A toy supplier needs a toy camera quadcopter drone for a large retail chain that reviews its range every year. Teenagers fly it indoors and, on calm days, in the garden, watching the picture on a phone. They bump into walls, land on one corner and want to fly again at once. The chain sells crash spares, so anything that commonly breaks must come off at home with one small screwdriver. The battery must come out for charging without tools.

The craft works with the supplier's existing 2.4 GHz remote. It is sold as an electric toy under EN IEC 62115, and a jammed rotor must not overheat it.

The maker moulds plastic toys and assembles them by hand. Its assembly line does no soldering.

| Target or limit | Value |
|---|---|
| Yearly volume | 100,000 |
| Size ready to fly | at most 400 × 400 × 125 mm |
| Take-off mass with camera | aim 125 g, limit 160 g |
| Extra load under the camera | 15 g |
| Supply | 3.7 V, 16 W in hover |
| Flight time without extra load | 0.12 h (7 min) |
| Camera view | level to at least 25° down, set by hand |
| Control range | 30 m |
| Drifting into a wall at 0.5 m/s | blades stay clear of the wall |
| Side load at any landing point | 10 N without lasting bend |
| Openings next to hidden moving parts | a 5 mm rod must not enter |

**Design reasoning**

**What the rotors must lift**

I expect 144 g at take-off, an estimate to be weighed. Hover then asks 0.144 × 9.81 / 4 = 0.35 N of each rotor. The extra 15 g brings the total to 1.56 N, and there must be lift left over for control. The other cases are a side push of 10 N at a foot, a slow drift into a wall, and a jammed rotor.

**Large slow propellers, through gears**

Small propellers straight on the motors need the fewest pieces. At the 160 g limit, four 55 mm discs need at least 13 W just to move the air (0.39 N each, at 8.3 m/s through the disc). That leaves 3 W of the 16 W for all losses in blades and motors. Four 135 mm discs need 5.3 W, so I take those. The rotors stand 112 mm from the centre, 158 mm from their neighbours, which leaves 23 mm between discs.

Such a propeller cannot sit on a small motor's own shaft. Hover takes about 4.2 mN m at 4,400 rpm. At 0.6 mN m per ampere that is 7 A, and 7 A through 0.55 ohm already uses 3.85 V. A 9-tooth pinion and a 62-tooth wheel give 6.9:1.

At full throttle I estimate 5,700 rpm. The motor turns at 39,300 rpm and generates 39,300 / 16,000 = 2.46 V, so on 3.6 V it draws (3.6 − 2.46) / 0.55 = 2.1 A. After the motor's own drag and a 10 % loss in the mesh, about 7.1 mN m reaches the blades. The estimated lift is 2.3 N, to be tested. The controller limits each motor to 2.3 A, or 8 mN m at the rotor.

**Keeping the mesh true**

Motor and rotor axes stand 14.2 mm apart with module 0.4 teeth. Seats moulded into the shells would save a piece, but then any flexing of the arm would move the mesh. Instead, one PA6 mount holds the motor and both rotor bearings. It is fixed at a peg, and its fork has about 0.6 mm of room at the far end, because nylon grows when damp.

The tooth load at peak is 8 / 12.4 = 0.65 N, which puts about 2 MPa in the acetal wheel. The pinion is brass. The shaft is 1.96 mm stainless steel in two oiled bronze bushes, 19 mm between centres. The lower bush carries about 0.8 N on 2 × 2 mm, or 0.2 MPa at 0.6 m/s, which is light duty.

**No propeller on the wrong shaft**

Two rotors turn each way, and a customer will change propellers. An acetal collar on each shaft ends in a key with two flats for clockwise and three for anticlockwise. Neither propeller goes on the other's key. One screw from above holds the propeller.

**Guards that cover only the outside**

A full ring close round each disc, at 72 mm radius, would be 452 mm long. An outer arc of 83° at 96 mm radius is 139 mm long. In the same PP section the arcs save 5.8 g over four guards, and they stand about 32 mm outside the blade tips. To stop 144 g from 0.5 m/s within that distance, a guard needs a stiffness of 0.144 × 0.5² / 0.032² = 35 N/m. Three spokes run level under the blades and turn up only outside them. The price is that the blades stay open above, below and toward the hull. With square edges they miss what a toy needs. The edges must be rounded, but 0.7 mm of thickness allows a radius of 0.35 mm at most. Whether that is enough, or the edge must be thicker, has to be worked out. A full-speed test must show that the blades neither cut skin nor shed pieces against a bent guard.

**Shells and legs**

Two ABS shells with walls of about 0.9 mm meet at a seam and close each arm into a box, 18.4 mm wide at its narrowest and 19.5 mm deep. Eight screws from below join them. Round holes of 4.7 mm in the floor under the gears let air through and keep out the 5 mm rod.

A side push of 10 N at a foot acts 64 mm below the keel and puts 0.64 N m into the arm. Each PP leg has a 7 mm peg, 6 mm long, in a socket. A rib along the arm and two stays to its side walls spread that moment. A tongue at the leg's top lies between two ribs on the keel, which keep the leg from twisting. One screw only keeps the leg in.

**Cell, door and current**

The 650 mAh cell slides forward into a bay under the belly. Its last 8 mm stand out of the bay as a grip. A hinged tray shuts over that end and over the lead, and opens when both sides are squeezed.

Four motors at the limit plus 0.35 A for the electronics make 9.6 A. The cell gives 16 A (25 × 0.65) and its plug is rated 15 A. Only the 0.35 A passes the 0.5 A slide switch.

The flight board measures the current and stops the motors within 0.2 s when a rotor jams. Its aerial is a 31 mm wire, a quarter wave at 2.4 GHz.

Every lead to the flight board ends in a keyed plug. The board's sockets and aerial, and the leads on light strips, switch and Wi-Fi board, have to arrive soldered, because the line cannot do it. Motors, lights, switch, camera and battery each have their own plug series, so no lead enters a socket of another kind. In the arms, the leads lie between screw bosses and posts.

**A camera set by thumb**

The camera hangs under the belly, with its head 18.5 mm above the ground when level and about 17 mm at full tilt. The head turns on two trunnions with rubber rings for friction, between stops at level and 30° down. A servo would add mass and wiring for a setting made before flight.

The extra load hangs from a loop under the camera's case, 22.5 mm above the ground and 2.5 mm behind the craft's centre. The mould's core shapes the inside of the loop through a vent, so the loop needs no side core.

**Making and assembly**

At 100,000 a year the plastic pieces are injection moulded. Shells, door and camera housing are ABS for stiffness. Propellers, guards and legs are PP, which bends before it breaks. The lower shell needs a side core for the bay, so the bay narrows by 0.5° a side toward the nose. Shafts are cold headed from wire. Pinions are turned, drilled, sized and hobbed. Motors, bushes, cell, connectors, camera modules and 1.4 mm screws are bought.

Each drive is built first: wheel onto shaft, shaft up through the bushes, collar on top, motor in. Lenses, light strips, switch, drives and board drop into the lower shell from above. The plugs go in and the upper shell closes over them. Legs, camera, guards and propellers follow, then the battery and its door. A propeller, guard or leg comes off with one screw.

**Check against the brief**

- Volume: the processes suit 100,000 a year; not costed.
- Size: met, 358 × 358 × 110 mm over guards and hubs.
- Mass: the 125 g aim is missed by about 19 g. The 160 g limit is met on the estimate.
- Extra load: to be tested. The camera's case has a loop for it. Estimated lift is 2.3 / 1.56 = 1.5 times the loaded weight.
- Supply: to be tested without extra load; the estimate is 4.1 A × 3.7 V = 15.2 W in hover. Missed with the extra 15 g, at about 15.2 × (159 / 144)^1.5 = 17.6 W. I see no cheap cure, so I ask the buyer whether 144 g, and 17.6 W with the load, may stand.
- Flight time: to be tested. Using 80 % of the cell gives 0.65 × 0.8 / 4.1 = 0.127 h.
- Camera view: met, 0 to 30° down.
- Control range, existing remote and the picture on a phone: to be tested.
- Wall at 0.5 m/s: to be tested.
- Side load at a foot: not shown yet, and to be tested. The sums here cover only the peg and the keel's ribs. The stress in the leg's thin channel, and in the stays and floor round its socket, must still be worked out. If the leg's hollow peg takes the whole moment, a 6 mm peg sees about 38 MPa, around PP's yield. At 7 mm round its 4 mm hole it sees 0.64 N m / 30 mm³ = 21 MPa. A push across the arm also twists the leg: the foot is 42 mm from the peg and the screw 5 mm, so the screw alone would take 10 × 42 / 5 = 84 N. The ribs on the keel stand 10 mm from the peg and take 10 × 42 / 10 = 42 N instead. That puts about 21 MPa into a rib's root, half of what ABS bears.
- 5 mm rod: met, with 4.7 mm holes.
- Home repair and battery removal: met, one screw per spare and no tool for the battery.
- No soldering on the line: met only if boards, light strips and switch arrive with their sockets, aerial and leads soldered on.
- EN IEC 62115 and heating with a jammed rotor: to be tested.

One weak spot stays open. A hard hit bends a guard back into the blades. A stiffer guard would add to a mass already over its aim, but if the full-speed test fails, the spokes must be thicker. A leg can still be bent in a crash, and is then replaced.

The slide switch does not isolate the motor circuit; only unplugging the cell does. One failed transistor could then start a rotor or overheat a jammed one, so the flight board has a main transistor ahead of all four motors, turned off by the switch and by the jam stop. At 5 milliohm it costs 0.02 V in hover.

**Open points**

In the model that follows, the blades' edges are still square. Its release waits for:

- rounded blade edges
- the sums for leg and socket under the side load
- the buyer's answer on mass and power
- every test named above, first those of the blades and of a jammed rotor

design.py (build123d, millimetres) builds the pieces and their assembly, and ends with product, the parts list, where each made piece names the folder of its shop programs. Part 1 of 2:

FILE: design.py
"""Stellar toy camera quadcopter. The nose points to -y, so the craft's left is +x."""
from functools import cache
from math import acos, asin, atan2, cos, degrees, pi, radians, sin, sqrt, tan

from build123d import *


# Layout. The airframe's heights count from the seam between the shells.
SEAM = 75
ARM = 112  # centre to rotor axis
ARM_ANGLES = (315, 225, 135, 45)
ROTOR_NAMES = ("front left", "front right", "rear right", "rear left")
SENSES = (-1, 1, -1, 1)  # seen from above, 1 is anticlockwise
BLADE_ANGLES = (55, 125.5, 43.5, 135)
WALL = 0.9
COVE = WALL / 2  # radius in the inside corners of shells and door
DRAFT = 2

# Cross frame. Edge points are (along the arm, across it); roundings are (width on the arm, width on the pod, height).
DECK, KEEL = 8.5, -11
POD_X, POD_R, POD_SWEEP = 1.5, 16.3, 125
ARM_EDGE = ((97, 10.4), (88, 9.3), (76, 9.4), (63, 10.4))
SIDE_BAY = ((49, 13), (36, 18), (25.8, 25.8))
END_BAY = ((53, 12.4), (48, 15.3), (45, 21), (41, 28), (35, 35))
SHOULDER = (7, 2.6, 4.2)
BILGE = (4, 3, 4)
POD_BLEND = (88, 105)
PLINTH_R, PLINTH_TOP = (9, 14.2), DECK + 0.3  # the pod's flat top runs on round the tower: radii at motor and pod
VENTS, VENT_AT, VENT_PITCH, VENT_SIZE, VENT_SLANT = 4, (82, 4.6), 2.9, (4.6, 1.2), 80
ARM_RIBS = (((46, 0), (63, 0)), ((46.5, 4.4), (62, 2.4)), ((46.5, -4.4), (62, -2.4)))

# Hull and canopy
HULL_PLAN = ((0, 57), (9, 56.9), (17, 56), (22.3, 51.5), (26, 39), (30, 21), (31.3, 2), (30, -16), (25.5, -33), (18, -47), (9.5, -56), (0, -59))
HULL_KEEL, HULL_BILGE = -10, 3
CROWN_Y, CROWN, TAIL_FULLNESS = 8, 21.5, 0.42
HULL_BLEND = 2 * WALL  # radius where canopy and hull meet the arms
VISOR_CORNER, VISOR_BROW, VISOR_SIDE, VISOR_DEPTH = (23.5, 8), -9, ((22, -10), (17, -28), (9, -42), (0, -46)), 0.8
CANOPY_SLOTS = (((12.4, 20), (22.3, 23)), ((10.8, 31.5), (20, 35.5)))
EYE, EYE_Z = ((18.3, -36), (15.3, -44.5), (9.3, -52), (8.6, -49.3), (13.6, -42.5), (17.3, -35.8)), 5
SPINE_Y, SPINE_W, SPINE_RISE = (17, 51), (15, 12), 0.5
FIN_Y, FIN_LENGTH, FIN_W, FIN_TOP = 37, 22, 5, CROWN

# Drive, about the rotor axis with +x outward
MODULE, PINION_TEETH, GEAR_TEETH, SHIFT, BACKLASH = 0.4, 9, 62, 0.4, 0.12
MOTOR_X = -MODULE * (PINION_TEETH + GEAR_TEETH) / 2
MOTOR_D, MOTOR_L, MOTOR_SHAFT, MOTOR_NOSE = 8.5, 20, 1, 4  # 8520 coreless motor
PINION_L, PINION_BORE, PINION_BAND = 3, MOTOR_SHAFT - 0.015, 0.005  # sized after drilling, for a press fit on the plain shaft
GEAR_FACE, GEAR_HUB_D, GEAR_HUB_L, GEAR_WEB = 2, 4.8, 2.5, 0.8
BUSH_D, BUSH_BORE, BUSH_L = 4, 2, 2
BUSH_SEAT_D, BUSH_SEAT_BAND = BUSH_D - 0.1, 0.04  # the seats stay tight when the nylon is damp and warm
SHAFT_D, SHAFT_L, SHAFT_HEAD = BUSH_BORE - 0.04, 30, (2.8, 0.6)  # the length counts from the head, which carries the gear
SPIGOT_D, SPIGOT_L = 1.8, 4.5  # the shaft's top is stepped, so that its knurl passes the bushes
HUB_FIT, LEAD_IN = 0.02, 0.3  # the acetal hubs are stretched by 1 %; the knurls' crests carry the torque
FLOAT = 0.3  # end float at each bush, with the gear home on the shaft's head and the collar on its tip
MOUNT_Z, MOUNT_PLATE, MOUNT_H, SLEEVE_H, TUBE_D, TUBE_PLAY = -6.6, 1, 21, 7.5, 5.7, 0.3
MOUNT_PEG_X, MOUNT_PEG_D, MOUNT_PEG_FIT, MOTOR_GRIP, CRUSH = -21.7, 1.6, 0.08, 2.5, 0.1
FORK_ROOM = 0.5  # the mount is fixed at its peg; its fork slides on the guard's boss as the nylon swells
GEAR_Z = MOUNT_Z - FLOAT - GEAR_HUB_L
MOTOR_Z = MOUNT_Z + MOUNT_PLATE
COLLAR_Z = MOUNT_Z + MOUNT_H + FLOAT
GEAR_VENTS, GEAR_VENT_R, GEAR_VENT_D = 8, 8.2, 4.7  # too small for a child's finger

# Motor tower and the hump round the shaft
TOWER_R, TOWER_TOP, TOWER_CAP_R, TOWER_STEP = 7, 19, 5.9, 16
TOWER_LOBES, TOWER_SLOTS, TOWER_SLOT_W, TOWER_SLOT_Z = 8, 5, 1.4, 11.5
KEEPER_ANGLES, KEEPER_R, KEEPER_GAP = (0, 112.5, 247.5), 2.8, 0.3  # ribs in the tower that keep the motor down
HUMP_R, HUMP_TOP, HUMP_FOOT, HUMP_LEAN = 5.2, 14.2, 1.7, 50

# Propeller, from the top of its hub
PROP_D, PROP_TOP, HUB_D, HUB_L = 135, 35, 6.8, 10.8
LEADING_EDGE = ((0.5, 3), (6.5, 6), (PROP_D / 2 - 0.1, 5))
TRAILING_EDGE = ((PROP_D / 2 - 0.1, -5), (20, -14.5), (0.5, -2.6))
BLADE_ROOT = ((7, -0.05, 0.8), (-4, -2.7, 1.1), (-15, -10.8, 0.9))  # y, top face, thickness
BLADE_TIP = ((7, -0.1, 0.7), (-4, -1.9, 0.7), (-15, -7.2, 0.75))
HUB_WELL, HUB_FLOOR = 2.6, 1.2
COLLAR_D, KEY_D, KEY_FLAT_R, KEY_L = 5.8, 4.2, 1.65, 7.2
CW_FLATS, CCW_FLATS = 2, 3  # each hand has its own key, and fits no other shaft
COLLAR_L = PROP_TOP - HUB_WELL - HUB_FLOOR - COLLAR_Z

# Guard, about the rotor axis
SEAT_Z, SEAT_R, SEAT_EDGE = 2, 8.3, ((6.3, 10.5), (11.5, 19))
ROOT_R, ROOT_TOP, GUARD_SCREW_X, GUARD_SCREW_Z = 16.8, 8.7, 15, 6.4
RING_X, RING_R, RING_Z, RING_SIZE, RING_SWEEP = 5, 96, 30, (2.1, 3.1), 41.5
TIP_SWEEP, TIP_RISE = 6, 3.3
BRACE_R, BRACE_D = 56.5, 2
SPOKE_X, SPOKE_ANGLE, SPOKE_Z, SPOKE_BEND_R = -8, 30, 4.5, 70
SPOKE_W, SPOKE_H = (3.7, 2), (4.3, 2.1)  # at root and tip
SPOKE_WALL = 0.85  # the spokes are grooved from below

# Leg, along its arm: rows are (z, inner edge, outer edge, width)
LEG_ROWS = ((KEEL, 29.5, 46, 8.6), (-20, 35.3, 53.5, 7.8), (-30, 45.8, 61.5, 7.2), (-40, 55.5, 68, 6.8), (-50, 64.2, 74.3, 6.4), (-60, 71.4, 79.6, 6), (-70, 77.8, 84, 5.6))
FOOT_X, FOOT_D, FOOT_H = 81.3, 13.4, 7.5
LEG_WALL, LEG_SCREW_S, LEG_PEG_S, LEG_PEG_D, LEG_PEG_L, LEG_ROOF = 0.75, 34, 39, 7, 6, 1.5
TONGUE_TIP, TONGUE_W, KEEL_RIB_S, KEEL_RIB = 27.2, 5, 29, (3.6, 1.6)  # a tongue at the leg's top lies between two ribs on the keel
STAY_ANGLE, STAY_L, STAY_SLOPE = 62, 18, 16  # ribs from the leg's socket into the arm's two walls

# Screws, 1.4 mm tapping, and their bosses
SCREW_D, SCREW_L, LONG_SCREW_L, PILOT_D, CLEAR_D, WELL_D, BOSS_D = 1.4, 5, 10, 1.1, 1.7, 3.2, 3.1
SHELL_SCREWS, SCREW_FLOOR = (51.5, 85), 1.2
WIRE_D, CLIP_D, CLIP_GAP, CLIP_TOP = 0.8, 1.4, 1.7, -2.5  # each pair of arm leads lies between a boss and a post

# Lights under the arms
LIGHT_S, LENS_SIZE, LENS_DEPTH, LENS_FLANGE = 68, (21, 6.8), 2.6, 0.8
STRIP_SIZE, STRIP_PADS = (21, 6.6, 0.8), ((-7.6, 1.1), (-7.6, -1.1))

# Flight board. Its tail carries the battery's socket, so it fits one way only.
BOARD_SIZE, BOARD_R, BOARD_T, BOARD_Z, BOARD_HOLES = 40, 6, 0.8, -5, 29
TAIL_X, TAIL_END, TAIL_R = (-12.5, 6.5), 32, 2
TAIL_SCREW, TAIL_PEG, TAIL_PEG_D = (1.5, 29), (-10.3, 23.5), 1.5
AERIAL_PAD, AERIAL_L, AERIAL_D = (0, -15.8), 31, 0.8  # a quarter wave at 2.4 GHz

# Connectors: socket's width, depth and height, its floor, the mated height, and the pitch
MOTOR_JACK = (4.2, 4.5, 1.5, 0.3, 1.6, 1.2)  # Molex Pico-EZmate
LIGHT_JACK = (4, 2.9, 4.3, 1.3, 6.3, 1)  # JST SH
SWITCH_JACK = (4.25, 3.2, 4.2, 1.2, 5.6, 1.25)  # Molex PicoBlade: each kind of lead has a series of its own, and fits no other socket
CAMERA_JACK = (7.9, 4.5, 6, 1.5, 8, 2)  # JST PH
CAMERA_PLUG = (7.8, 4.5)  # JST PHR-3, over its flange
BATTERY_JACK = (7.6, 4.6, 6, 2, 10.2, 3.4)  # BT3.0
MOTOR_SOCKET_AT, LIGHT_SOCKET_AT = (17.5, 6.9), (8.7, 17.6)  # mirrored to each arm; the motor's y is that of its minus pole
SWITCH_SOCKET_AT = (-17.3, 0)
CAMERA_SOCKET_AT, BATTERY_SOCKET_AT = (17.5, 0), (-5.5, 29)  # under the board, with their mouths in the belly
BATTERY_WIRE_D = 1.8  # 20 AWG, silicone

# Battery bay, door and switch. The cell's end stands out of the bay, and the door is a tray that shuts over it.
BAY_FRONT, BAY_REAR, BAY_W, BAY_TOP, BAY_FLOOR, BAY_DRAFT = -19, 16, 26.5, -11.2, -21.6, 0.5
BAY_WINDOW, BAY_WINDOW_W, TAIL_WINDOW_Y, TAIL_WINDOW_SIZE = (-17, 15), 23, 38, (20, 8)
BAY_VENTS, BAY_VENT_PITCH, BAY_VENT_SIZE, BAY_VENT_Y, NOSE_VENT_Y, SIDE_VENT_X = 5, 4.8, (3.2, 14), -10.5, -31, (23.4, 28.2)
CELL_SIZE, CELL_EDGE, CELL_PLAY = (25, 43, 8.5), (2, 1), 0.4  # the pouch's edges are round: radii along it and at its ends
CELL_Z, CELL_END = BAY_FLOOR + (BAY_REAR - BAY_FRONT) * tan(radians(BAY_DRAFT)), BAY_FRONT + CELL_SIZE[1]
HINGE_Y, HINGE_Z, KNUCKLE_D, KNUCKLE_W, LUG_W = BAY_REAR + 0.1, BAY_FLOOR - 3, 3.6, 11, 2.8
PIN_D, PIN_L, DOOR_L, DOOR_R, DOOR_DRAFT, DOOR_OPEN = 1.5, 17, 29, 2.5, 1, 100
LATCH_Y, LATCH_W, LATCH_SLIT, LATCH_CATCH, LATCH_BEND = 18.3, 12, 1.1, 0.8, 5.6  # one in each side of the tray, from its hinge
BARB_W, BARB_H, BARB_PLAY, DOOR_RIB_PITCH, DOOR_RIB_H = 6, 2.2, 0.1, 3.6, 1.2
SWITCH_AT, SWITCH_SIZE, SWITCH_TRAVEL = (0, 55.7, -1.9), (8.6, 4, 3.8), 2

# Camera, about the pivot of its head
CAMERA_AT = (0, -18, -42.5)
HEAD_R, HEAD_FRONT, HEAD_SKIRT, HEAD_BACK, BACK_WALL, LENS_D = 14, 9, 2.5, 6, 1, 6.2
HEAD_FACE = ((10.5, 9), (10.2, 8.3), (7.8, 8), (7.5, 8.6), (6.2, 8.6), (5.9, 7.8), (LENS_D / 2 + 0.1, 7.4))
CASE_W, CASE_FRONT, CASE_REAR, CASE_TOP, CASE_BOTTOM = 41.6, -4.5, 31.3, 10.5, -5.5
NOTCH_W, NOTCH_REAR, CASE_DRAFT = 28.8, 14.4, 1
CASE_WALL = {CASE_TOP: WALL, CASE_BOTTOM: 1.1}  # the lower half takes the knocks
TILT, JOURNAL_D, RING_SEAT_X, STOP_L, STOP_T = 30, 4.4, 17.6, 5.5, 2.6
CASE_VENTS, CASE_VENT_PITCH, CASE_VENT_SIZE, CASE_WINDOW = 5, 3.6, (2, 10), (17, 11)  # air rises past the Wi-Fi board
CASE_SCREW, WIFI_SIZE = (17.3, 10), (32, 13.5, 1)
HANGER, HANGER_Z, DOWEL_D, DOWEL_TOP = (12, 23), 3.5, 3.6, 1  # the hangers' screws pass through the case's two dowels
LOOP_Y, LOOP_SIZE, LOOP_H, LOOP_BAR, LOOP_GAP = 20.5, (4.8, 3), 4.5, 1.5, 2.2  # carries the extra load; the core shapes its inside through the middle vent
SENSOR_Z, SENSOR_SIZE, HEAD_SCREW_X = -0.5, (19, 10, 0.8), 7.2
CAMERA_LEAD_HOLE, CAMERA_LEAD_HOLE_SIZE = (17.25, 19), (CAMERA_PLUG[1] + 0.3, CAMERA_PLUG[0] + 0.6)  # the lead's plug passes it

UP = (Align.CENTER, Align.CENTER, Align.MIN)
DOWN = (Align.CENTER, Align.CENTER, Align.MAX)
CUT, KEEP = Mode.SUBTRACT, Mode.INTERSECT
ARMS = [Rot(0, 0, a) for a in ARM_ANGLES]
ROTORS = [arm * Pos(ARM, 0) for arm in ARMS]
QUADRANTS = [(round(sqrt(2) * cos(radians(a))), round(sqrt(2) * sin(radians(a)))) for a in ARM_ANGLES]
FLOOR, CEILING = KEEL + WALL, DECK - WALL


def polar(r, angle, z=0):
    return Vector(r * cos(radians(angle)), r * sin(radians(angle)), z)


def both(x, y):
    return [(x, y), (-x, y)]


def ease(value, low, high):
    t = min(max((value - low) / (high - low), 0), 1)
    return t * t * (3 - 2 * t)


def stud(d, root, tip, draft=0.6):
    """A round boss or core pin along z, d across at its tip."""
    axis, length = Plane((0, 0, root), z_dir=(0, 0, tip - root)), abs(tip - root)
    return Solid.make_cone(d / 2 + length * tan(radians(draft)), d / 2, length, axis) if draft else Solid.make_cylinder(d / 2, length, axis)


def rib(x, y, root, tip, draft=0.6, radius=0):
    """A rib or block along z, x by y at its tip."""
    grow = abs(tip - root) * tan(radians(draft))
    with BuildPart() as block:
        for z, more in ((root, grow), (tip, 0)):
            with BuildSketch(Plane.XY.offset(z)):
                RectangleRounded(x + 2 * more, y + 2 * more, radius + more) if radius else Rectangle(x + 2 * more, y + 2 * more)
        loft(ruled=True)
    return block.part


def turned(*points):
    """A solid of revolution about z from its (r, z) outline."""
    with BuildPart() as body:
        with BuildSketch(Plane.XZ):
            Polygon(*points, align=None)
        revolve(axis=Axis.Z)
    return body.part


def corners(part, way):
    """The sharp edges of a solid: its ridges (way 1) or its inside corners (way -1). A room's ridges are its shell's inside corners."""
    sides = {}
    for face in part.faces():
        for edge in face.edges():
            sides.setdefault(edge, []).append((face.normal_at(edge @ 0.5), edge % 0.5))
    return ShapeList(edge for edge, pair in sides.items() if len(pair) == 2 and way * pair[0][0].cross(pair[1][0]).dot(pair[0][1]) > 0.5)


def rounded(block, end, radius=COVE):
    """A block or core with the edge of its top (end 1) or its bottom (end -1) rounded."""
    with BuildPart() as part:
        add(block)
        fillet(part.faces().sort_by(Axis.Z)[-1 if end > 0 else 0].edges(), radius)
    return part.part


def coved(feature, z, way=1):
    """A boss or rib with a cove round its root, on a patch of the wall at z from which it rises (way 1) or hangs (way -1)."""
    size, level = feature.bounding_box(), z - way * 0.01
    with BuildPart() as part:
        add(feature)
        with Locations((size.center().X, size.center().Y, level)):
            Box(size.size.X + 4 * COVE, size.size.Y + 4 * COVE, COVE, align=DOWN if way > 0 else UP)
        fillet(corners(part.part, -1).filter_by_position(Axis.Z, level - 0.001, level + 0.001), COVE)
    return part.part


# ---------------------------------------------------------------- the skin

@cache
def bay_points(bay):
    """Points of the rim from one pod to the next, each with its inward normal."""
    pod = Vector(ARM + POD_X, 0) + polar(POD_R, POD_SWEEP)
    half = [(pod.X, pod.Y), *ARM_EDGE, *bay]
    rim = Edge.make_spline([Vector(*p) for p in half + [p[::-1] for p in half[-2::-1]]], [polar(1, POD_SWEEP + 90), polar(1, 180 - POD_SWEEP)], scale=False)
    return [(rim @ (k / 36), Vector(0, 0, 1).cross(rim % (k / 36))) for k in range(37)]


def fair(points, start, end):
    """A curve through evenly spaced points, with its headings at both ends."""
    ends = [polar((points[1] - points[0]).length, start), polar((points[-1] - points[-2]).length, end)]
    return Edge.make_spline(points, ends, parameters=list(range(len(points))), scale=False)


def frame_outline(z, on_arm, on_pod):
    """The outline of the cross at height z, drawn in from the rim."""
    edges, centre = [], Vector(ARM + POD_X, 0, z)
    for angle in ARM_ANGLES[::-1]:
        rim = bay_points(SIDE_BAY if angle % 180 == 135 else END_BAY)
        points = [p + inward * (on_arm + (on_pod - on_arm) * ease(p.length, *POD_BLEND)) + Vector(0, 0, z) for p, inward in rim]
        pod = [centre + polar(POD_R - on_pod, POD_SWEEP * k / 8) for k in range(-8, 9)]
        edges += [fair(pod, 90 - POD_SWEEP, 90 + POD_SWEEP).rotate(Axis.Z, angle), fair(points, 90 + POD_SWEEP, 180 - POD_SWEEP).rotate(Axis.Z, angle)]
    return Wire(edges)


@cache
def hull_points():
    """Points of the hull's rim from tail to nose, each with its inward normal."""
    rim = Edge.make_spline([Vector(*p) for p in HULL_PLAN], [polar(1, 0), polar(1, 180)], scale=False)
    return [(rim @ (k / 28), (rim % (k / 28)).cross(Vector(0, 0, 1))) for k in range(29)]


def hull_outline(z, inset, size=1):
    """The hull's outline at height z, shrunk toward the crown; the tail stays fuller than the nose."""
    crown = Vector(0, CROWN_Y)
    points = [crown + (p + inward * inset - crown) * size ** (1 - TAIL_FULLNESS * ease(p.Y, 0, 55)) + Vector(0, 0, z) for p, inward in hull_points()]
    return Wire([fair(points, 0, 180), fair([Vector(-p.X, p.Y, z) for p in points[::-1]], 180, 0)])


def half_body(outline, height, rounding, wall):
    """A drafted side from the seam, then a rounded edge up to a flat face. With a wall: the room inside."""
    on_arm, on_pod, rise = (size - wall for size in rounding)
    way, knee, lean = height / abs(height), abs(height) - rounding[2], tan(radians(DRAFT))
    turns = [radians(13 * k) for k in range(7)]
    steps = [(0, 0)] + [(knee + rise * sin(t) / sin(turns[-1]), (1 - cos(t)) / (1 - cos(turns[-1]))) for t in turns]
    wires = [outline(way * z, wall + lean * z + share * on_arm, wall + lean * z + share * on_pod) for z, share in steps]
    return Solid.make_loft(wires[:2], ruled=True).fuse(Solid.make_loft(wires[1:]))


@cache
def frame(height, rounding, wall=0):
    return half_body(frame_outline, height, rounding, wall)


@cache
def hull(wall=0):
    return half_body(lambda z, inset, _: hull_outline(z, inset), HULL_KEEL, (HULL_BILGE,) * 3, wall)


@cache
def canopy(wall=0):
    turns = [radians(5 + 8.2 * k) for k in range(11)]
    low, high = sin(turns[0]), sin(turns[-1])
    return Solid.make_loft([hull_outline((CROWN - wall) * (sin(t) - low) / (high - low), wall, cos(t) / cos(turns[0])) for t in turns])


def hollowed(outside, room):
    """The shell between a body and the room in it, both open at the seam."""
    on_seam = lambda face: face.geom_type == GeomType.PLANE and abs(face.center().Z) < 1e-4
    rim = Sketch([f for f in outside.faces() if on_seam(f)]).cut(*[f for f in room.faces() if on_seam(f)])
    return Solid(Shell([f for f in (*outside.faces(), *room.faces()) if not on_seam(f)] + list(rim.faces())))


def seat_plan(grow):
    """The step in a pod that takes the guard's root."""
    (x0, y0), (x1, y1) = SEAT_EDGE
    with BuildSketch() as plan:
        Polygon((x0, -y0), (x1, -y1), (2 * y1, -y1), (2 * y1, y1), (x1, y1), (x0, y0), align=None)
        Circle(SEAT_R, mode=CUT)
        if grow:
            offset(amount=grow, kind=Kind.INTERSECTION)
    return plan.sketch


def visor_plan(grow=0):
    """The visor's panel, seen from above."""
    x, y = VISOR_CORNER[0] + grow, VISOR_CORNER[1] + 2 * grow
    side = [(u + grow * (u > 0), v - grow * (v < -30)) for u, v in VISOR_SIDE]
    with BuildSketch() as plan:
        with BuildLine():
            Spline((x, y), *side, *[(-u, v) for u, v in side[-2::-1]], (-x, y))
            ThreePointArc((-x, y), (0, VISOR_BROW + grow), (x, y))
        make_face()
    return plan.sketch


# ---------------------------------------------------------------- upper shell

def plinth(wall=0):
    """The pod's flat top, a teardrop that takes in the tower. With a wall: the room inside."""
    small, large = Vector(MOTOR_X, 0), Vector(POD_X, 0)
    turn = 90 + degrees(asin((PLINTH_R[1] - PLINTH_R[0]) / (POD_X - MOTOR_X)))

    def outline(z):
        near, far = (r - wall + (PLINTH_TOP - z) * tan(radians(DRAFT)) for r in PLINTH_R)
        a, b = [small + polar(near, angle, z) for angle in (turn, 180, -turn)], [large + polar(far, angle, z) for angle in (-turn, 0, turn)]
        return Wire([Edge.make_three_point_arc(*a), Edge.make_line(a[-1], b[0]), Edge.make_three_point_arc(*b), Edge.make_line(b[-1], a[0])])

    return Solid.make_loft([outline(SHOULDER[2] - 1.5), outline(PLINTH_TOP - wall)], ruled=True)


def tower():
    """Motor tower with its crown, and the hump that covers the mount."""
    with BuildPart() as part:
        with Locations((MOTOR_X, 0)):
            add(stud(2 * TOWER_R, SHOULDER[2], TOWER_TOP, 1))
        fillet(part.edges().sort_by(Axis.Z)[-1], 0.8)
        add(plinth())
        fillet(corners(part.part, -1), COVE)
        with Locations((MOTOR_X, 0, TOWER_TOP - 0.5)):
            with PolarLocations(TOWER_R - 1.9, TOWER_LOBES, 180 / TOWER_LOBES):
                Sphere(1.5)
        for r, rise, lean in ((HUMP_R, HUMP_TOP - PLINTH_TOP, DRAFT), (HUMP_R - 0.3, HUMP_FOOT, HUMP_LEAN)):
            with BuildSketch(Plane.XY.offset(PLINTH_TOP)):
                SlotCenterPoint((MOTOR_X / 2, 0), (0, 0), 2 * (r + rise * tan(radians(lean))))
            extrude(amount=rise, taper=lean)
    return part.part


@cache
def upper_outside():
    with BuildPart() as part:
        add(canopy())
        add(frame(DECK, SHOULDER))
        fillet(corners(part.part, -1), HULL_BLEND)
        with BuildPart(mode=CUT):
            extrude(visor_plan().moved(Pos(0, 0, SHOULDER[2])), amount=CROWN, dir=(0, 0, 1))
            add(canopy(VISOR_DEPTH), mode=CUT)
        with BuildPart():
            with BuildSketch(Plane.XY.offset(DECK + 1)):
                Polygon(*[(side * SPINE_W[k] / 2, SPINE_Y[k]) for side, k in ((1, 0), (1, 1), (-1, 1), (-1, 0))], align=None)
            extrude(amount=CROWN)
            add(canopy(-SPINE_RISE), mode=KEEP)
            add(canopy(0.5), mode=CUT)
        with BuildPart():
            for z, length, width, y in ((FIN_TOP - 5, FIN_LENGTH, FIN_W, FIN_Y - 2), (FIN_TOP, 4, 1.2, FIN_Y + 3)):
                with BuildSketch(Plane.XY.offset(z)):
                    with Locations((0, y)):
                        SlotOverall(length, width, rotation=90)
            loft(ruled=True)
            add(canopy(0.3), mode=CUT)
        with BuildPart(mode=Mode.PRIVATE) as ribs:
            with BuildSketch(Plane.XY.offset(DECK - 0.5)):
                for (s0, w0), (s1, w1) in ARM_RIBS:
                    Polygon((s0, w0 - 1.1), (s1, w1 - 0.6), (s1, w1 + 0.6), (s0, w0 + 1.1), align=None)
            extrude(amount=1.1, taper=12)
        with Locations(*ARMS):
            add(ribs.part)
        with Locations(*ROTORS):
            add(tower())
    return part.part


@cache
def upper_openings():
    """All that the mould's cavity cuts into the upper shell."""
    with BuildPart() as pod:
        extrude(seat_plan(0).moved(Pos(0, 0, SEAT_Z)), amount=DECK, taper=-DRAFT)
        fillet(pod.faces().sort_by(Axis.Z)[0].edges(), COVE)
        with Locations((GUARD_SCREW_X, 0)):
            add(stud(CLEAR_D, SEAT_Z + 1, 0, 0))
        add(stud(TUBE_D + TUBE_PLAY, HUMP_TOP + 1, HUMP_TOP - WALL, 0))
        with Locations((MOTOR_X, 0)):
            with PolarLocations(TOWER_CAP_R + 1.2, TOWER_SLOTS, 90, 180, endpoint=True):
                add(rib(2, TOWER_SLOT_W, TOWER_TOP + 2, TOWER_SLOT_Z, 2.5))
        with BuildSketch(Plane.XY.offset(DECK + 1)):
            for side in (1, -1):
                with Locations((VENT_AT[0] - ARM, side * VENT_AT[1])):
                    with GridLocations(VENT_PITCH, 0, VENTS, 1):
                        SlotOverall(*VENT_SIZE, rotation=side * VENT_SLANT)
        extrude(amount=-4.2)
    with BuildPart() as top:
        with BuildSketch(Plane.XY.offset(DECK + 2)):
            for inner, outer in CANOPY_SLOTS:
                for side in (1, -1):
                    a, b = Vector(side * inner[0], inner[1]), Vector(side * outer[0], outer[1])
                    SlotCenterPoint((a + b) / 2, b, 1.4)
        extrude(amount=CROWN)
        add(canopy(WALL + 0.05), mode=CUT)
        with BuildSketch(Plane.XY.offset(EYE_Z)):
            Polygon(*EYE[::-1], align=None)
            mirror(about=Plane.YZ)
        extrude(amount=CROWN, dir=(0, 0, 1), taper=-3)
        add(canopy(WALL + VISOR_DEPTH + 0.2), mode=CUT)
    return [*top.part.solids(), *(place * s for place in ROTORS for s in pod.part.solids())]


@cache
def upper_room():
    """The inside of the upper shell, less its bosses and ribs."""
    inner, eave = HUMP_R - WALL, PLINTH_TOP - WALL
    with BuildPart() as seat:
        extrude(seat_plan(WALL).moved(Pos(0, 0, SEAT_Z - WALL)), amount=DECK, taper=-DRAFT)
    with BuildPart() as pod_room:
        add(rounded(plinth(WALL), 1))
        add(coved(seat.part, eave, -1), mode=CUT)
        with Locations((MOTOR_X, 0)):
            add(rounded(stud(2 * (TOWER_R - WALL) + 0.2, SHOULDER[2] - 1, TOWER_STEP), 1))
            add(rounded(stud(2 * (TOWER_CAP_R - WALL) + 0.2, TOWER_STEP, TOWER_TOP - WALL), 1))
        with Locations((MOTOR_X / 2 + 1, 0)):
            add(rounded(rib(2 * inner - MOTOR_X - 2, 2 * inner, CEILING - 1, HUMP_TOP - WALL, 2, inner - 0.01), 1))
        with BuildSketch(Plane.XY.offset(eave - 0.1)):  # the wall follows the hump's foot
            SlotCenterPoint((MOTOR_X / 2, 0), (0, 0), 2 * (TOWER_R - WALL + 0.1))
        extrude(amount=HUMP_FOOT + 0.2, taper=HUMP_LEAN)
        mouth = (TUBE_D + TUBE_PLAY) / 2
        with Locations((0, 0, HUMP_TOP - WALL)):  # this funnel finds the mount's tube as the shells close
            Cone(mouth + 0.5, mouth - 0.1, 0.6, align=UP)
        for angle in KEEPER_ANGLES:
            with Locations(Location((MOTOR_X, 0), angle) * Pos(KEEPER_R + 2, 0)):
                add(coved(rib(4, 0.8, TOWER_TOP, MOTOR_Z + MOTOR_L + KEEPER_GAP), TOWER_TOP - WALL, -1), mode=CUT)
    with BuildPart() as bosses:
        with Locations((GUARD_SCREW_X + 1.2, 0)):
            add(rib(BOSS_D + 2.6, BOSS_D + 0.4, SEAT_Z, 0, radius=1.6))
        with Locations(*[(s - ARM, 0) for s in SHELL_SCREWS]):
            add(coved(stud(BOSS_D, DECK, 0), CEILING, -1))
            add(stud(PILOT_D, 0, CEILING - 1, 0), mode=CUT)
    with BuildPart() as backing:
        extrude(visor_plan(1).moved(Pos(0, 0, SHOULDER[2])), amount=CROWN, dir=(0, 0, 1))
        add(canopy(WALL + VISOR_DEPTH), mode=CUT)
    with BuildPart() as room:
        add(frame(DECK, SHOULDER, WALL))
        add(canopy(WALL))
        with Locations((0, SWITCH_AT[1] - 0.5)):  # this rib keeps the switch in its pocket
            add(rib(0.9, SWITCH_SIZE[1] + 2, CROWN, 0), mode=CUT)
        with Locations(*ROTORS):
            add(seat.part, mode=CUT)
        fillet(corners(room.part, 1).filter_by_position(Axis.Z, 0.5, DECK), COVE)
        add(backing.part, mode=CUT)
        with Locations(*ROTORS):
            add(pod_room.part)
            add(bosses.part, mode=CUT)
    return room.part


@cache
def make_upper_shell():
    with BuildPart() as shell:
        add(hollowed(upper_outside(), upper_room()))
        add(upper_openings(), mode=CUT)
    return shell.part


# ---------------------------------------------------------------- lower shell

def bay_section(y, wall=0):
    """Corners of the battery bay at y; it narrows toward the nose, for its side core."""
    narrow = (BAY_REAR - y) * tan(radians(BAY_DRAFT))
    x, low = BAY_W / 2 - narrow + wall, BAY_FLOOR + narrow - wall
    top, lean = (KEEL + 0.5, 0.25) if wall else (BAY_TOP - narrow, 0)
    top_y = y - lean if y < 0 else y
    return Wire.make_polygon([(-x, y, low), (x, y, low), (x + lean, top_y, top), (-x - lean, top_y, top)])


@cache
def bay_body(wall=0):
    """The room for the cell or, with a wall, the bay round it. All edges are round but those of its mouth and those in the belly."""
    with BuildPart() as bay:
        add(Solid.make_loft([bay_section(BAY_FRONT - wall, wall), bay_section(BAY_REAR, wall)], ruled=True))
        fillet([edge for edge in bay.edges() if edge.center().Y < BAY_REAR - 1 and edge.center().Z < KEEL], COVE + wall)
    return bay.part


def hung_bay():
    """The bay's outside, with the two hangers of the camera."""
    root, roof, foot = BAY_FLOOR - 0.2, CAMERA_AT[2] + CASE_TOP, CAMERA_AT[2] + HANGER_Z
    with BuildPart() as hanger:
        add(stud(BOSS_D, root, foot))
        add(rib(0.9, 16, root, roof, radius=0.4))  # its ends bear over the walls of the camera's case
        fillet(corners(hanger.part, -1).filter_by_position(Axis.Z, roof + 1, root), COVE + 0.05)
    with BuildPart() as bay:
        add(bay_body(WALL))
        with Locations(*both(HANGER[0], CAMERA_AT[1] + HANGER[1])):
            add(hanger.part)
        with Locations((0, CAMERA_AT[1] + HANGER[1])):  # this stud takes the sprue
            add(stud(2.2, root, foot, 1.5))
        fillet(corners(bay.part, -1).filter_by_position(Axis.Z, roof + 1, root), COVE)
    return bay.part


@cache
def lower_outside():
    with BuildPart() as part:
        add(frame(KEEL, BILGE))
        add(hull())
        fillet(corners(part.part, -1), HULL_BLEND)
        add(hung_bay())
        fillet([edge for edge in corners(part.part, -1) if abs(edge.center().Z - KEEL) < 0.01 and edge.center().Y < BAY_REAR - 1], COVE)
        with BuildSketch(Plane.YZ.offset(KNUCKLE_W / 2 + 0.2)) as lug:
            with Locations((HINGE_Y, HINGE_Z)):
                Circle(KNUCKLE_D / 2)
                Polygon((-1.7, -0.6), (-0.1, -0.6), (-0.1, 2.6), (-3.2, 2.6), align=None)
        extrude(amount=LUG_W)
        extrude(lug.sketch.moved(Pos(-KNUCKLE_W - 0.4 - LUG_W, 0)), amount=LUG_W)
    return part.part


@cache
def lower_openings():
    """All that the mould's cavity cuts into the lower shell."""
    below = KEEL - 1
    with BuildPart() as arm:
        with BuildSketch(Plane.XY.offset(below)):
            with Locations((LIGHT_S, 0)):
                SlotOverall(LENS_SIZE[0] + 0.3, LENS_SIZE[1] + 0.3)
            with Locations((ARM, 0), (ARM + MOTOR_X, 0)):
                Circle(GEAR_VENT_D / 2)
            with Locations((ARM, 0)):
                with PolarLocations(GEAR_VENT_R, GEAR_VENTS, 180 / GEAR_VENTS):
                    Circle(GEAR_VENT_D / 2)
        extrude(amount=FLOOR - below)
        with Locations(*[(s, 0) for s in SHELL_SCREWS]):
            add(stud(WELL_D, below, -SCREW_FLOOR))
            add(stud(CLEAR_D, -SCREW_FLOOR, 0, 0))
        with Locations((LEG_SCREW_S, 0)):
            add(stud(PILOT_D, below, KEEL + SCREW_L, 0))
        with Locations((LEG_PEG_S, 0)):
            add(stud(LEG_PEG_D + 0.1, below, KEEL + LEG_PEG_L))
    with BuildPart() as middle:
        with Locations(CAMERA_SOCKET_AT):
            add(rib(CAMERA_JACK[1] + 0.6, CAMERA_JACK[0] + 0.6, below, FLOOR, 2))
        with Locations(*both(HANGER[0], CAMERA_AT[1] + HANGER[1])):
            add(stud(PILOT_D, CAMERA_AT[2] + HANGER_Z - 1, CAMERA_AT[2] + HANGER_Z + SCREW_L + 0.5, 0))
        for y, floor in ((BAY_VENT_Y, BAY_FLOOR + 1), (NOSE_VENT_Y, FLOOR)):
            with Locations((0, y)):
                with GridLocations(BAY_VENT_PITCH, 0, BAY_VENTS, 1):
                    add(rib(*BAY_VENT_SIZE, floor - 3, floor, 2, 1))
        with Locations(*[at for x in SIDE_VENT_X for at in both(x, 0)]):
            add(rib(*BAY_VENT_SIZE, below, FLOOR, 2, 1))
    return [*middle.part.solids(), *(place * s for place in ARMS for s in arm.part.solids())]


def door_side(z):
    """Half the door's outer width at height z."""
    return BAY_W / 2 + WALL + (z - BAY_FLOOR + WALL) * tan(radians(DOOR_DRAFT))


def belly_windows():
    """What the mould's core cuts into the belly behind the bay, where it shuts on the bay's side core."""
    edge, wide, sweep = door_side(FLOOR) + 0.05, WALL + LATCH_CATCH + 0.8, 2.3
    with BuildPart() as windows:
        with Locations(*both(edge - wide / 2, HINGE_Y + LATCH_Y + sweep / 2)):  # the latches swing in from behind
            add(rib(wide, BARB_W + sweep + 0.8, FLOOR + 0.5, KEEL, 3))
        with Locations(BATTERY_SOCKET_AT):
            add(rib(BATTERY_JACK[0] + 0.6, BATTERY_JACK[1] + 0.6, FLOOR + 0.5, KEEL, 3))
        with Locations((0, TAIL_WINDOW_Y)):
            add(rib(*TAIL_WINDOW_SIZE, FLOOR + 0.5, KEEL, 3, 2))
    return list(windows.part.solids())


def switch_notch():
    return Pos(0, SWITCH_AT[1] + 1) * rib(SWITCH_TRAVEL + 2.4, 1.6, 0, SWITCH_AT[2] - 1.1, 0)


def hinge_bore():
    return Solid.make_cylinder(PIN_D / 2, PIN_L, Plane((-PIN_L / 2, HINGE_Y, HINGE_Z), z_dir=(1, 0, 0)))


def rim_tabs():
    """Where ribs of the lower shell rise past the seam and locate the upper one; +x points inward."""
    spots = [(angle, bay_points(SIDE_BAY if angle % 180 == 135 else END_BAY)[k]) for angle in ARM_ANGLES for k in (7, 29)]
    spots += [(angle, bay_points(SIDE_BAY)[18]) for angle in (135, 315)]
    return [Rot(0, 0, angle) * Location(p + inward * WALL, degrees(atan2(inward.Y, inward.X))) for angle, (p, inward) in spots]


def lower_tabs():
    return [place * Pos(0.85, 0) * rib(0.9, 0.9, 0, 1.6, 6, 0.3) for place in rim_tabs()]


CLIP_W = WELL_D / 2 + WALL + CLIP_GAP + CLIP_D / 2
BOARD_POST_S = BOARD_HOLES / sqrt(2)


def peg(d, z, length):
    """A locating peg with a lead-in."""
    return turned((0, z), (d / 2, z), (d / 2, z + length - 0.5), (d / 2 - LEAD_IN, z + length), (0, z + length))


def keel_ribs():
    """Two ribs under each arm hold the tongue of its leg, so that the leg can't twist."""
    aside = TONGUE_W / 2 + 0.1 + KEEL_RIB[1] / 2
    return [arm * Pos(KEEL_RIB_S, side * aside) * rib(*KEEL_RIB, KEEL + 0.4, KEEL - LEG_ROOF) for arm in ARMS for side in (1, -1)]


def leg_stay():
    """A rib along +x from the middle of the leg's socket; its top falls from the socket's rim toward the arm's wall."""
    top = KEEL + LEG_PEG_L
    with BuildPart() as stay:
        with Locations((STAY_L / 2, 0)):
            add(rib(STAY_L, WALL - 0.05, KEEL, top))
        split(bisect_by=Plane((LEG_PEG_D / 2 + WALL - 0.2, 0, top), z_dir=(tan(radians(STAY_SLOPE)), 0, 1)), keep=Keep.BOTTOM)
    return stay.part


def leg_bosses():
    """One rib ties the leg's bosses to the board's post and the shell's boss, and takes the leg's moment along the arm; two stays take it across."""
    top, lug, lug_top = KEEL + SCREW_L, (BOARD_SIZE / 2 - BOARD_R) * sqrt(2) + BOARD_R + 1.2, BOARD_Z + 2
    with BuildPart() as bosses:
        with Locations((BOARD_POST_S, 0)):
            add(stud(BOSS_D + 0.2, KEEL, BOARD_Z))
        with Locations((LEG_SCREW_S, 0)):
            add(stud(BOSS_D, KEEL, KEEL + SCREW_L + WALL))
        with Locations((LEG_PEG_S, 0)):
            add(stud(LEG_PEG_D + 0.1 + 2 * WALL, KEEL, KEEL + LEG_PEG_L))
        with Locations(*[Location((LEG_PEG_S, 0), side * STAY_ANGLE) for side in (1, -1)]):
            add(leg_stay())
        with Locations((SHELL_SCREWS[0], 0)):
            add(stud(WELL_D + 2 * WALL, KEEL, 0))
        with BuildPart():
            with Locations(((BOARD_POST_S + SHELL_SCREWS[0]) / 2, 0)):
                add(rib(SHELL_SCREWS[0] - BOARD_POST_S, WALL - 0.05, KEEL, lug_top))
            with BuildSketch(Plane.XZ):  # the board drops between the lugs on these four ribs
                Polygon((0, KEEL), (ARM, KEEL), (ARM, top), (lug + 0.85, top), (lug + 0.8, lug_top), (lug - 0.8, lug_top), (lug - 0.85, top), (0, top), align=None)
            extrude(amount=WALL, both=True, mode=KEEP)
        fillet(corners(bosses.part, -1).filter_by_position(Axis.Z, KEEL, top - 1), COVE + 0.05)
    return bosses.part


def guard_boss():
    """The boss of the guard's screw; the mount's fork rests on its ledge."""
    with BuildPart() as boss:
        add(stud(BOSS_D, KEEL, 0))
        with Locations((-0.7, 0)):
            add(rib(1, 6.8, KEEL, MOUNT_Z))
    return boss.part


@cache
def lower_room():
    """The inside of the lower shell, less its bosses, posts and pockets."""
    with BuildPart() as arm:
        add(coved(leg_bosses(), FLOOR))
        with Locations((SHELL_SCREWS[1], 0)):
            add(coved(stud(WELL_D + 2 * WALL, KEEL, 0), FLOOR))
        with Locations(*[(s, side * CLIP_W) for s in SHELL_SCREWS for side in (1, -1)]):
            add(coved(stud(CLIP_D, KEEL, CLIP_TOP), FLOOR))
        with Locations((ARM + MOUNT_PEG_X, 0)):
            add(coved(stud(2 * MOUNT_PEG_D, KEEL, MOUNT_Z), FLOOR))
            add(peg(MOUNT_PEG_D, MOUNT_Z, 2.2))
        with Locations((ARM + GUARD_SCREW_X, 0)):
            add(coved(guard_boss(), FLOOR))
            add(stud(PILOT_D, 0, MOUNT_Z - 1, 0), mode=CUT)
        with Locations((BOARD_POST_S, 0)):
            add(stud(PILOT_D, BOARD_Z, FLOOR + 0.1, 0), mode=CUT)
    wide, deep, high = SWITCH_SIZE
    with BuildPart() as cheeks:
        with Locations((0, SWITCH_AT[1] - deep / 2 + 0.5)):
            add(rib(wide + 2.2, deep + 3.2, KEEL, 0))
            with Locations((0, -1.5)):
                add(rib(wide - 2, deep + 4, 0, KEEL), mode=CUT)
    with BuildPart() as middle:
        add(hull(WALL))
        add(cheeks.part, mode=CUT)
        fillet(corners(middle.part, 1).filter_by_position(Axis.Z, KEEL, -1), COVE)
        with Locations((0, SWITCH_AT[1] - deep / 2)):  # the switch's seat is square
            add(rib(wide + 0.25, deep + 0.25, 0, -high))
    with BuildPart() as tail:
        with Locations(TAIL_SCREW, TAIL_PEG):
            add(coved(stud(BOSS_D + 0.2, KEEL, BOARD_Z), FLOOR))
        with Locations(TAIL_SCREW):
            add(stud(PILOT_D, BOARD_Z, FLOOR + 0.1, 0), mode=CUT)
        with Locations(TAIL_PEG):
            add(peg(TAIL_PEG_D, BOARD_Z, 2))
    with BuildPart() as room:
        add(frame(KEEL, BILGE, WALL))
        with Locations(*rim_tabs()):
            add(rib(3.2, 1.3, KEEL, 0, radius=COVE), mode=CUT)
        with Locations(*[rotor * Pos(GUARD_SCREW_X + 2, 0) for rotor in ROTORS]):  # ties the guard's boss to the pod's wall
            add(rib(2.4, 2.2, KEEL, 0), mode=CUT)
        fillet(corners(room.part, 1).filter_by_position(Axis.Z, KEEL, -1), COVE)
        add(middle.part)
        with Locations(*ARMS):
            add(arm.part, mode=CUT)
        add(tail.part, mode=CUT)
        with Locations((0, sum(BAY_WINDOW) / 2)):
            add(rib(BAY_WINDOW_W, BAY_WINDOW[1] - BAY_WINDOW[0], FLOOR + 0.5, BAY_TOP - 1, 2, 2))
    return room.part


@cache
def make_lower_shell():
    with BuildPart() as shell:
        add(hollowed(lower_outside(), lower_room()))
        add([*lower_openings(), *belly_windows(), bay_body(), switch_notch(), hinge_bore()], mode=CUT)
        add([*lower_tabs(), *keel_ribs()])
    return shell.part


DOOR_FLOOR, DOOR_TOP, DOOR_CATCH = BAY_FLOOR - HINGE_Z, KEEL - 0.1 - HINGE_Z, FLOOR + BARB_PLAY - HINGE_Z
DOOR_FRONT = Plane((0, 0, DOOR_FLOOR - WALL), x_dir=(1, 0, 0), z_dir=(0, 1, -tan(radians(3))))


def door_bore():
    return Solid.make_cylinder(PIN_D / 2 + 0.1, KNUCKLE_W, Plane((-KNUCKLE_W / 2, 0, 0), z_dir=(1, 0, 0)))


def tray(wall, top):
    """The door's body up to top, running on past its hinge. With a wall: the room inside."""
    block = rib(BAY_W + 2 * (WALL - wall), DOOR_L + 6 - 2 * wall, top, DOOR_FLOOR - WALL + wall, DOOR_DRAFT, DOOR_R - wall)
    return Pos(0, DOOR_L / 2 - 3) * rounded(block, -1, COVE + WALL - wall)


def door_openings():
    """The slits that free the two latches, and the vents in the floor."""
    with BuildPart() as openings:
        with Locations(*both(BAY_W / 2 + WALL, LATCH_Y)):
            with GridLocations(0, LATCH_W + LATCH_SLIT, 1, 2):
                add(rib(2 * (WALL + COVE) + 0.4, LATCH_SLIT, DOOR_TOP + 1, DOOR_FLOOR, 3))
        with Locations((0, DOOR_L / 2 + 2)):
            with GridLocations(BAY_VENT_PITCH, 0, BAY_VENTS - 2, 1):  # the floor stays whole at the latches' roots
                add(rib(*BAY_VENT_SIZE, DOOR_FLOOR - 2, DOOR_FLOOR, 2, 1))
    return list(openings.part.solids())


@cache
def make_battery_door():
    """About its hinge. Squeezing its sides frees both barbs; the heel meets the bay's floor when the door is wide open."""
    r, toe = KNUCKLE_D / 2, 1.4
    heel = (DOOR_FLOOR - WALL - toe * sin(radians(DOOR_OPEN))) / -cos(radians(DOOR_OPEN))
    neck, shoulder = door_side(HINGE_Z + DOOR_TOP), door_side(HINGE_Z + DOOR_CATCH)
    crest = shoulder + 0.1 + LATCH_CATCH
    with BuildPart() as door:
        add(tray(0, DOOR_TOP))
        add(tray(WALL, DOOR_TOP + 1), mode=CUT)
        split(bisect_by=DOOR_FRONT)
        with Locations(*both(BAY_W / 2 - 1.3, CELL_END + CELL_PLAY + WALL / 2 + 0.1 - HINGE_Y)):  # these ribs push the cell home and keep it there
            add(rib(3.4, WALL, DOOR_FLOOR - 0.1, DOOR_FLOOR + 7))
        fillet([edge for edge in corners(door.part, -1) if edge.center().Z < DOOR_FLOOR + 6], COVE - 0.05)
        add(door_openings(), mode=CUT)
        with Locations((0, LATCH_Y)):  # two ribs under the floor stiffen the latches' roots
            with GridLocations(0, DOOR_RIB_PITCH, 1, 2):
                add(rib(BAY_W + WALL, WALL, DOOR_FLOOR, DOOR_FLOOR - WALL - DOOR_RIB_H))
        with BuildSketch(Plane.XZ.offset(-LATCH_Y)):
            Polygon((neck - WALL, DOOR_TOP), (neck, DOOR_TOP), (shoulder, DOOR_CATCH), (crest, DOOR_CATCH), (crest, DOOR_CATCH + 0.4),
                    (shoulder - 0.3, DOOR_CATCH + BARB_H), (shoulder - WALL + 0.05, DOOR_CATCH + BARB_H), align=None)
            mirror(about=Plane.YZ)
        extrude(amount=BARB_W / 2, both=True)
        with BuildSketch(Plane.YZ):
            Circle(r)
            Polygon((-toe, -heel), (-0.2, -heel), (r - 0.2, -0.6), (r + 0.1, DOOR_FLOOR - WALL), (0, DOOR_FLOOR - WALL), (0, 0), (-toe - 0.1, -0.6), align=None)
        extrude(amount=KNUCKLE_W / 2, both=True)
        add(door_bore(), mode=CUT)
    return door.part


# ---------------------------------------------------------------- drive

def gear_outline(teeth, shift, backlash=0):
    """Involute teeth of 20 degrees, one of them on +x."""
    pressure, pitch_r = radians(20), MODULE * teeth / 2
    base, root, tip = pitch_r * cos(pressure), pitch_r + MODULE * (shift - 1.25), pitch_r + MODULE * (shift + 1)
    on_pitch = (pi / 2 + 2 * shift * tan(pressure) - backlash / MODULE) / teeth + tan(pressure) - pressure
    start = max(base, root)
    radii = (start, (2 * start + tip) / 3, tip)
    half = [degrees(on_pitch - tan(acos(base / r)) + acos(base / r)) for r in radii]
    with BuildSketch() as tooth:
        with BuildLine():
            for side in (-1, 1):
                ThreePointArc(*[polar(r, side * a) for r, a in zip(radii, half)])
            ThreePointArc(*[polar(tip, side * half[2]) for side in (-1, 0, 1)])
            Polyline(polar(start, -half[0]), polar(root - 0.2, -half[0]), polar(root - 0.2, half[0]), polar(start, half[0]))
        make_face()
    with BuildSketch() as outline:
        Circle(root)
        with PolarLocations(0, teeth):
            add(tooth.sketch)
    return outline.sketch


@cache
def make_pinion():
    with BuildPart() as pinion:
        extrude(gear_outline(PINION_TEETH, SHIFT), amount=PINION_L, dir=(0, 0, 1))
        add(stud(PINION_BORE, 0, PINION_L, 0), mode=CUT)
        with Locations((0, 0, PINION_L)):
            Cone(PINION_BORE / 2, PINION_BORE / 2 + LEAD_IN, LEAD_IN, align=DOWN, mode=CUT)
    return pinion.part


GEAR_RIM_R = MODULE * GEAR_TEETH / 2 - 1.8


def bore(d, depth):
    """A bore up from z = 0, with a lead-in."""
    return turned((0, 0), (d / 2 + LEAD_IN / 2, 0), (d / 2, LEAD_IN), (d / 2, depth), (0, depth))


@cache
def make_main_gear():
    with BuildPart() as gear:
        extrude(gear_outline(GEAR_TEETH, -SHIFT, BACKLASH), amount=GEAR_FACE, dir=(0, 0, 1))
        add(stud(2 * GEAR_RIM_R, GEAR_FACE, (GEAR_FACE + GEAR_WEB) / 2, 5), mode=CUT)
        add(stud(2 * GEAR_RIM_R, 0, (GEAR_FACE - GEAR_WEB) / 2, 5), mode=CUT)
        with PolarLocations(6.8, 6):
            Cylinder(2.8, GEAR_FACE, align=UP, mode=CUT)
        add(turned((0, 0), (GEAR_HUB_D / 2, 0), (GEAR_HUB_D / 2, GEAR_FACE), (BUSH_D / 2 - 0.1, GEAR_HUB_L), (0, GEAR_HUB_L)))  # only the bush takes the lift
        add(bore(SHAFT_D - HUB_FIT, GEAR_HUB_L), mode=CUT)
    return gear.part


def shaft_profile():
    r, tip, step, head, under = SHAFT_D / 2, SPIGOT_D / 2, SHAFT_L - SPIGOT_L, SHAFT_HEAD[0] / 2, -SHAFT_HEAD[1]
    return [(0, under), (head - 0.2, under), (head, under + 0.2), (head, 0), (r, 0), (r, step - LEAD_IN), (tip, step), (tip, SHAFT_L - LEAD_IN), (tip - LEAD_IN, SHAFT_L), (0, SHAFT_L)]


@cache
def make_rotor_shaft():
    """Both ends are knurled; they are drawn at their blanks' diameters"""
    with BuildPart() as shaft:
        add(turned(*shaft_profile()))
    return shaft.part

@cache
def make_bush():
    with BuildPart() as bush:
        Cylinder(BUSH_D / 2, BUSH_L, align=UP)
        chamfer(bush.edges().filter_by(GeomType.CIRCLE), 0.3)
        Cylinder(BUSH_BORE / 2, BUSH_L, align=UP, mode=CUT)
    return bush.part


def key(flats, play):
    """The spigot with flats that drives the propeller, down from z = 0."""
    with BuildPart() as spigot:
        add(stud(KEY_D + play, -KEY_L, 0))
        with PolarLocations(KEY_FLAT_R + play / 2 + KEY_L * tan(radians(0.6)) + 1, flats, 90):
            add(rib(2, 2 * KEY_D, 0, -KEY_L), mode=CUT)
    return spigot.part


COLLAR_BORE_L = GEAR_Z + SHAFT_L - COLLAR_Z


def shaft_collar(flats):
    """It is pressed on until the floor of its bore meets the shaft's tip."""
    with BuildPart() as collar:
        add(stud(COLLAR_D - 0.2, 0, COLLAR_L - KEY_L))
        with Locations((0, 0, COLLAR_L)):
            add(key(flats, 0))
        chamfer(collar.faces().sort_by(Axis.Z)[-1].edges(), LEAD_IN)
        Cylinder((SPIGOT_D - HUB_FIT) / 2, COLLAR_BORE_L, align=UP, mode=CUT)
        add(bore(SHAFT_D, COLLAR_BORE_L - SPIGOT_L + 0.3), mode=CUT)
        add(stud(PILOT_D - 0.1, COLLAR_L, COLLAR_BORE_L + 1.5), mode=CUT)
    return collar.part


@cache
def make_shaft_collar_cw():
    return shaft_collar(CW_FLATS)


@cache
def make_shaft_collar_ccw():
    return shaft_collar(CCW_FLATS)


@cache
def make_motor_mount():
    """One moulding sets the distance between motor and shaft."""
    shoulder, sleeve_d = HUMP_TOP - WALL - MOUNT_Z, MOTOR_D + 1.7
    with BuildPart() as mount:
        with BuildSketch():
            with Locations(((MOUNT_PEG_X + GUARD_SCREW_X) / 2, 0)):
                Rectangle(GUARD_SCREW_X - MOUNT_PEG_X, 3.6)
            with Locations((MOUNT_PEG_X, 0)):
                Circle(2)
            with Locations((GUARD_SCREW_X - 2, 0)):
                RectangleRounded(4.4, 6.6, 1)
            with Locations((GUARD_SCREW_X + 1, 0)):
                SlotOverall(BOSS_D + 2.3 + 2 * FORK_ROOM, BOSS_D + 0.3, mode=CUT)
            with Locations((MOUNT_PEG_X, 0)):
                Circle((MOUNT_PEG_D - MOUNT_PEG_FIT) / 2, mode=CUT)
        extrude(amount=MOUNT_PLATE)
        with BuildPart():
            with BuildSketch(Plane.XZ):
                Polygon((MOTOR_X + 4.6, 0), (12.5, 0), (12.5, 2), (5, 4), (3.8, shoulder), (-4.6, shoulder), (-5.6, SLEEVE_H + 2), (MOTOR_X + 4.6, SLEEVE_H - 1), align=None)
            extrude(amount=2, both=True)
            add(rib(3 * -MOTOR_X, 0.7, 0, MOUNT_H, 0.55), mode=KEEP)
        add(stud(TUBE_D, 0, MOUNT_H, 0.55))
        chamfer(mount.edges().sort_by(Axis.Z)[-1], LEAD_IN)
        with Locations((MOTOR_X, 0)):
            add(stud(sleeve_d, 0, SLEEVE_H, 0.8))
            r = MOTOR_D / 2 - 0.01
            add(turned((0, 0), (2.6, 0), (2.7, MOUNT_PLATE), (r, MOUNT_PLATE), (r, MOUNT_PLATE + MOTOR_GRIP), (r + 0.09, SLEEVE_H - 0.6), (r + 0.3, SLEEVE_H), (0, SLEEVE_H)), mode=CUT)
            with PolarLocations(MOTOR_D / 2 - CRUSH + 0.4, 3, 60):  # crush ribs grip the motor whatever the bore's tolerance
                add(turned((0, MOUNT_PLATE), (0.4, MOUNT_PLATE), (0.35, SLEEVE_H - 2), (0.1, SLEEVE_H - 1), (0, SLEEVE_H - 1)))
        with Locations(Pos(), Location((0, 0, MOUNT_H), (180, 0, 0))):
            add(bore(BUSH_SEAT_D, BUSH_L), mode=CUT)
        add(stud(BUSH_D - 1.2, MOUNT_H, BUSH_L, 0.55), mode=CUT)
    return mount.part


@cache
def make_motor_can():
    """Can, end cap and the magnet on its bearing tube; the shaft leaves at z = 0."""
    r, bore = MOTOR_D / 2, MOTOR_SHAFT / 2 + 0.03
    return turned((bore, 0), (r - 0.3, 0), (r, 0.3), (r, MOTOR_L), (0, MOTOR_L), (0, 18.6), (r - 0.4, 18.6), (r - 0.4, 0.5), (1.3, 0.5), (1.3, 2), (3, 2), (3, 15.4), (bore, 15.4))


@cache
def make_motor_rotor():
    """Shaft, commutator and hollow winding."""
    r = MOTOR_SHAFT / 2
    with BuildPart() as rotor:
        add(turned((0, -MOTOR_NOSE), (r - 0.1, -MOTOR_NOSE), (r, 0.1 - MOTOR_NOSE), (r, 15.5), (3.2, 15.5), (3.2, 1.2), (3.65, 1.2), (3.65, 16.5), (1, 16.5), (1, 18.5), (0, 18.5)))
    return rotor.part


# ---------------------------------------------------------------- propeller, guard, leg

def blade_sheet(upper, lower):
    """The twisted sheet that a blade is cut from. upper and lower give each face's height from (top, thickness)."""
    with BuildPart() as sheet:
        for x, row in ((0, BLADE_ROOT), (PROP_D / 2 + 1, BLADE_TIP)):
            with BuildSketch(Plane.YZ.offset(x)):
                with BuildLine():
                    a = ThreePointArc(*[(y, upper(z, t)) for y, z, t in row])
                    b = ThreePointArc(*[(y, lower(z, t)) for y, z, t in row])
                    Line(a @ 0, b @ 0)
                    Line(a @ 1, b @ 1)
                make_face()
        loft(ruled=True)
    return sheet.part


def hub_well():
    return stud(WELL_D, 1, -HUB_WELL).fuse(stud(CLEAR_D, -HUB_WELL, -HUB_WELL - HUB_FLOOR, 0))


@cache
def propeller_body():
    """Hub and blades of the anticlockwise hand."""
    with BuildPart() as blade:
        with BuildSketch(Plane.XY.offset(1)) as plan:
            Polygon(*(LEADING_EDGE + TRAILING_EDGE)[::-1], align=None)
            fillet(plan.vertices().group_by(Axis.X)[-1], 3.2)
            fillet(plan.vertices().filter_by_position(Axis.X, 5, 25), 3)
        extrude(amount=-2 * HUB_L)
        add(blade_sheet(lambda z, t: z, lambda z, t: z - t), mode=KEEP)
    r = HUB_D / 2
    with BuildPart() as propeller:
        add(turned((0, 0), (r - 0.6, 0), (r - 0.05, -0.7), (r, -2), (r - 0.25, -HUB_L), (0, -HUB_L)))
        with PolarLocations(0, 2):
            add(blade.part)
        add(hub_well(), mode=CUT)
    return propeller.part


@cache
def make_propeller_ccw():
    with BuildPart() as propeller:
        add(propeller_body())
        with Locations((0, 0, -HUB_WELL - HUB_FLOOR)):
            add(key(CCW_FLATS, 0.14), mode=CUT)
    return propeller.part


@cache
def make_propeller_cw():
    with BuildPart() as propeller:
        add(propeller_body())
        mirror(about=Plane.XZ, mode=Mode.REPLACE)
        with Locations((0, 0, -HUB_WELL - HUB_FLOOR)):
            add(key(CW_FLATS, 0.14), mode=CUT)
    return propeller.part


def spoke_rise():
    """(radius about the ring's centre, z) of the bend that takes the spokes up to the inside of the ring."""
    reach, high, last = RING_R - RING_SIZE[0] / 2 + 0.2 - SPOKE_BEND_R, RING_Z - SPOKE_Z, radians(82)
    return [(SPOKE_BEND_R + reach * sin(last * k / 8) / sin(last), SPOKE_Z + high * (1 - cos(last * k / 8)) / (1 - cos(last))) for k in range(9)]


@cache
def spoke(angle):
    """An oval spoke that tapers as it runs out level and then bends up; the groove under its level part; its end."""
    way, aside, back = polar(1, angle), polar(1, angle + 90), RING_X - SPOKE_X
    at = lambda r, z: Vector(SPOKE_X, 0, z) + way * (back * way.X + sqrt(r * r - (back * way.Y) ** 2))
    bend = [at(r, z) for r, z in spoke_rise()]
    start = at(ROOT_R + POD_X - RING_X - 0.8 + 0.3 * bool(angle), SPOKE_Z)
    points = [start + (bend[0] - start) * (k / 12) for k in range(12)] + bend
    sections, hollows = [], []
    for k, p in enumerate(points):
        along = points[min(k + 1, len(points) - 1)] - points[max(k - 1, 0)]
        wide, high = (root + (tip - root) * k / (len(points) - 1) for root, tip in (SPOKE_W, SPOKE_H))
        sections.append(Wire([Edge.make_ellipse(high / 2, wide / 2, Plane(p, x_dir=along.cross(aside), z_dir=along))]))
        if k in (1, 11):
            hollows.append(Wire([Edge.make_ellipse(high + 0.2 - SPOKE_WALL, wide / 2 - SPOKE_WALL + 0.1, Plane(p - Vector(0, 0, high / 2 + 0.2), x_dir=(0, 0, -1), z_dir=way))]))
    return Solid.make_loft(sections), Solid.make_loft(hollows, ruled=True), bend[-1]


def ring_rows():
    """(angle, z, size) of the ring's sections; its tips taper and turn up."""
    return [(RING_SWEEP - TIP_SWEEP * (1 - t), RING_Z + TIP_RISE * t * t, 1 - 0.4 * t * t) for t in (0, 1 / 3, 2 / 3, 1)]


def guard_hollow():
    with BuildPart() as hollow:
        extrude(seat_plan(-0.95).moved(Pos(0, 0, SEAT_Z)), amount=ROOT_TOP - SEAT_Z - 0.8, taper=1)
        with Locations((POD_X, 0)):
            add(stud(2 * ROOT_R - 2.4, SEAT_Z, ROOT_TOP, 1), mode=KEEP)
        with Locations((GUARD_SCREW_X + 1, 0)):
            add(rib(WELL_D + 3.6, WELL_D + 1.6, ROOT_TOP, SEAT_Z, 1, WELL_D / 2 + 0.7), mode=CUT)
    return hollow.part
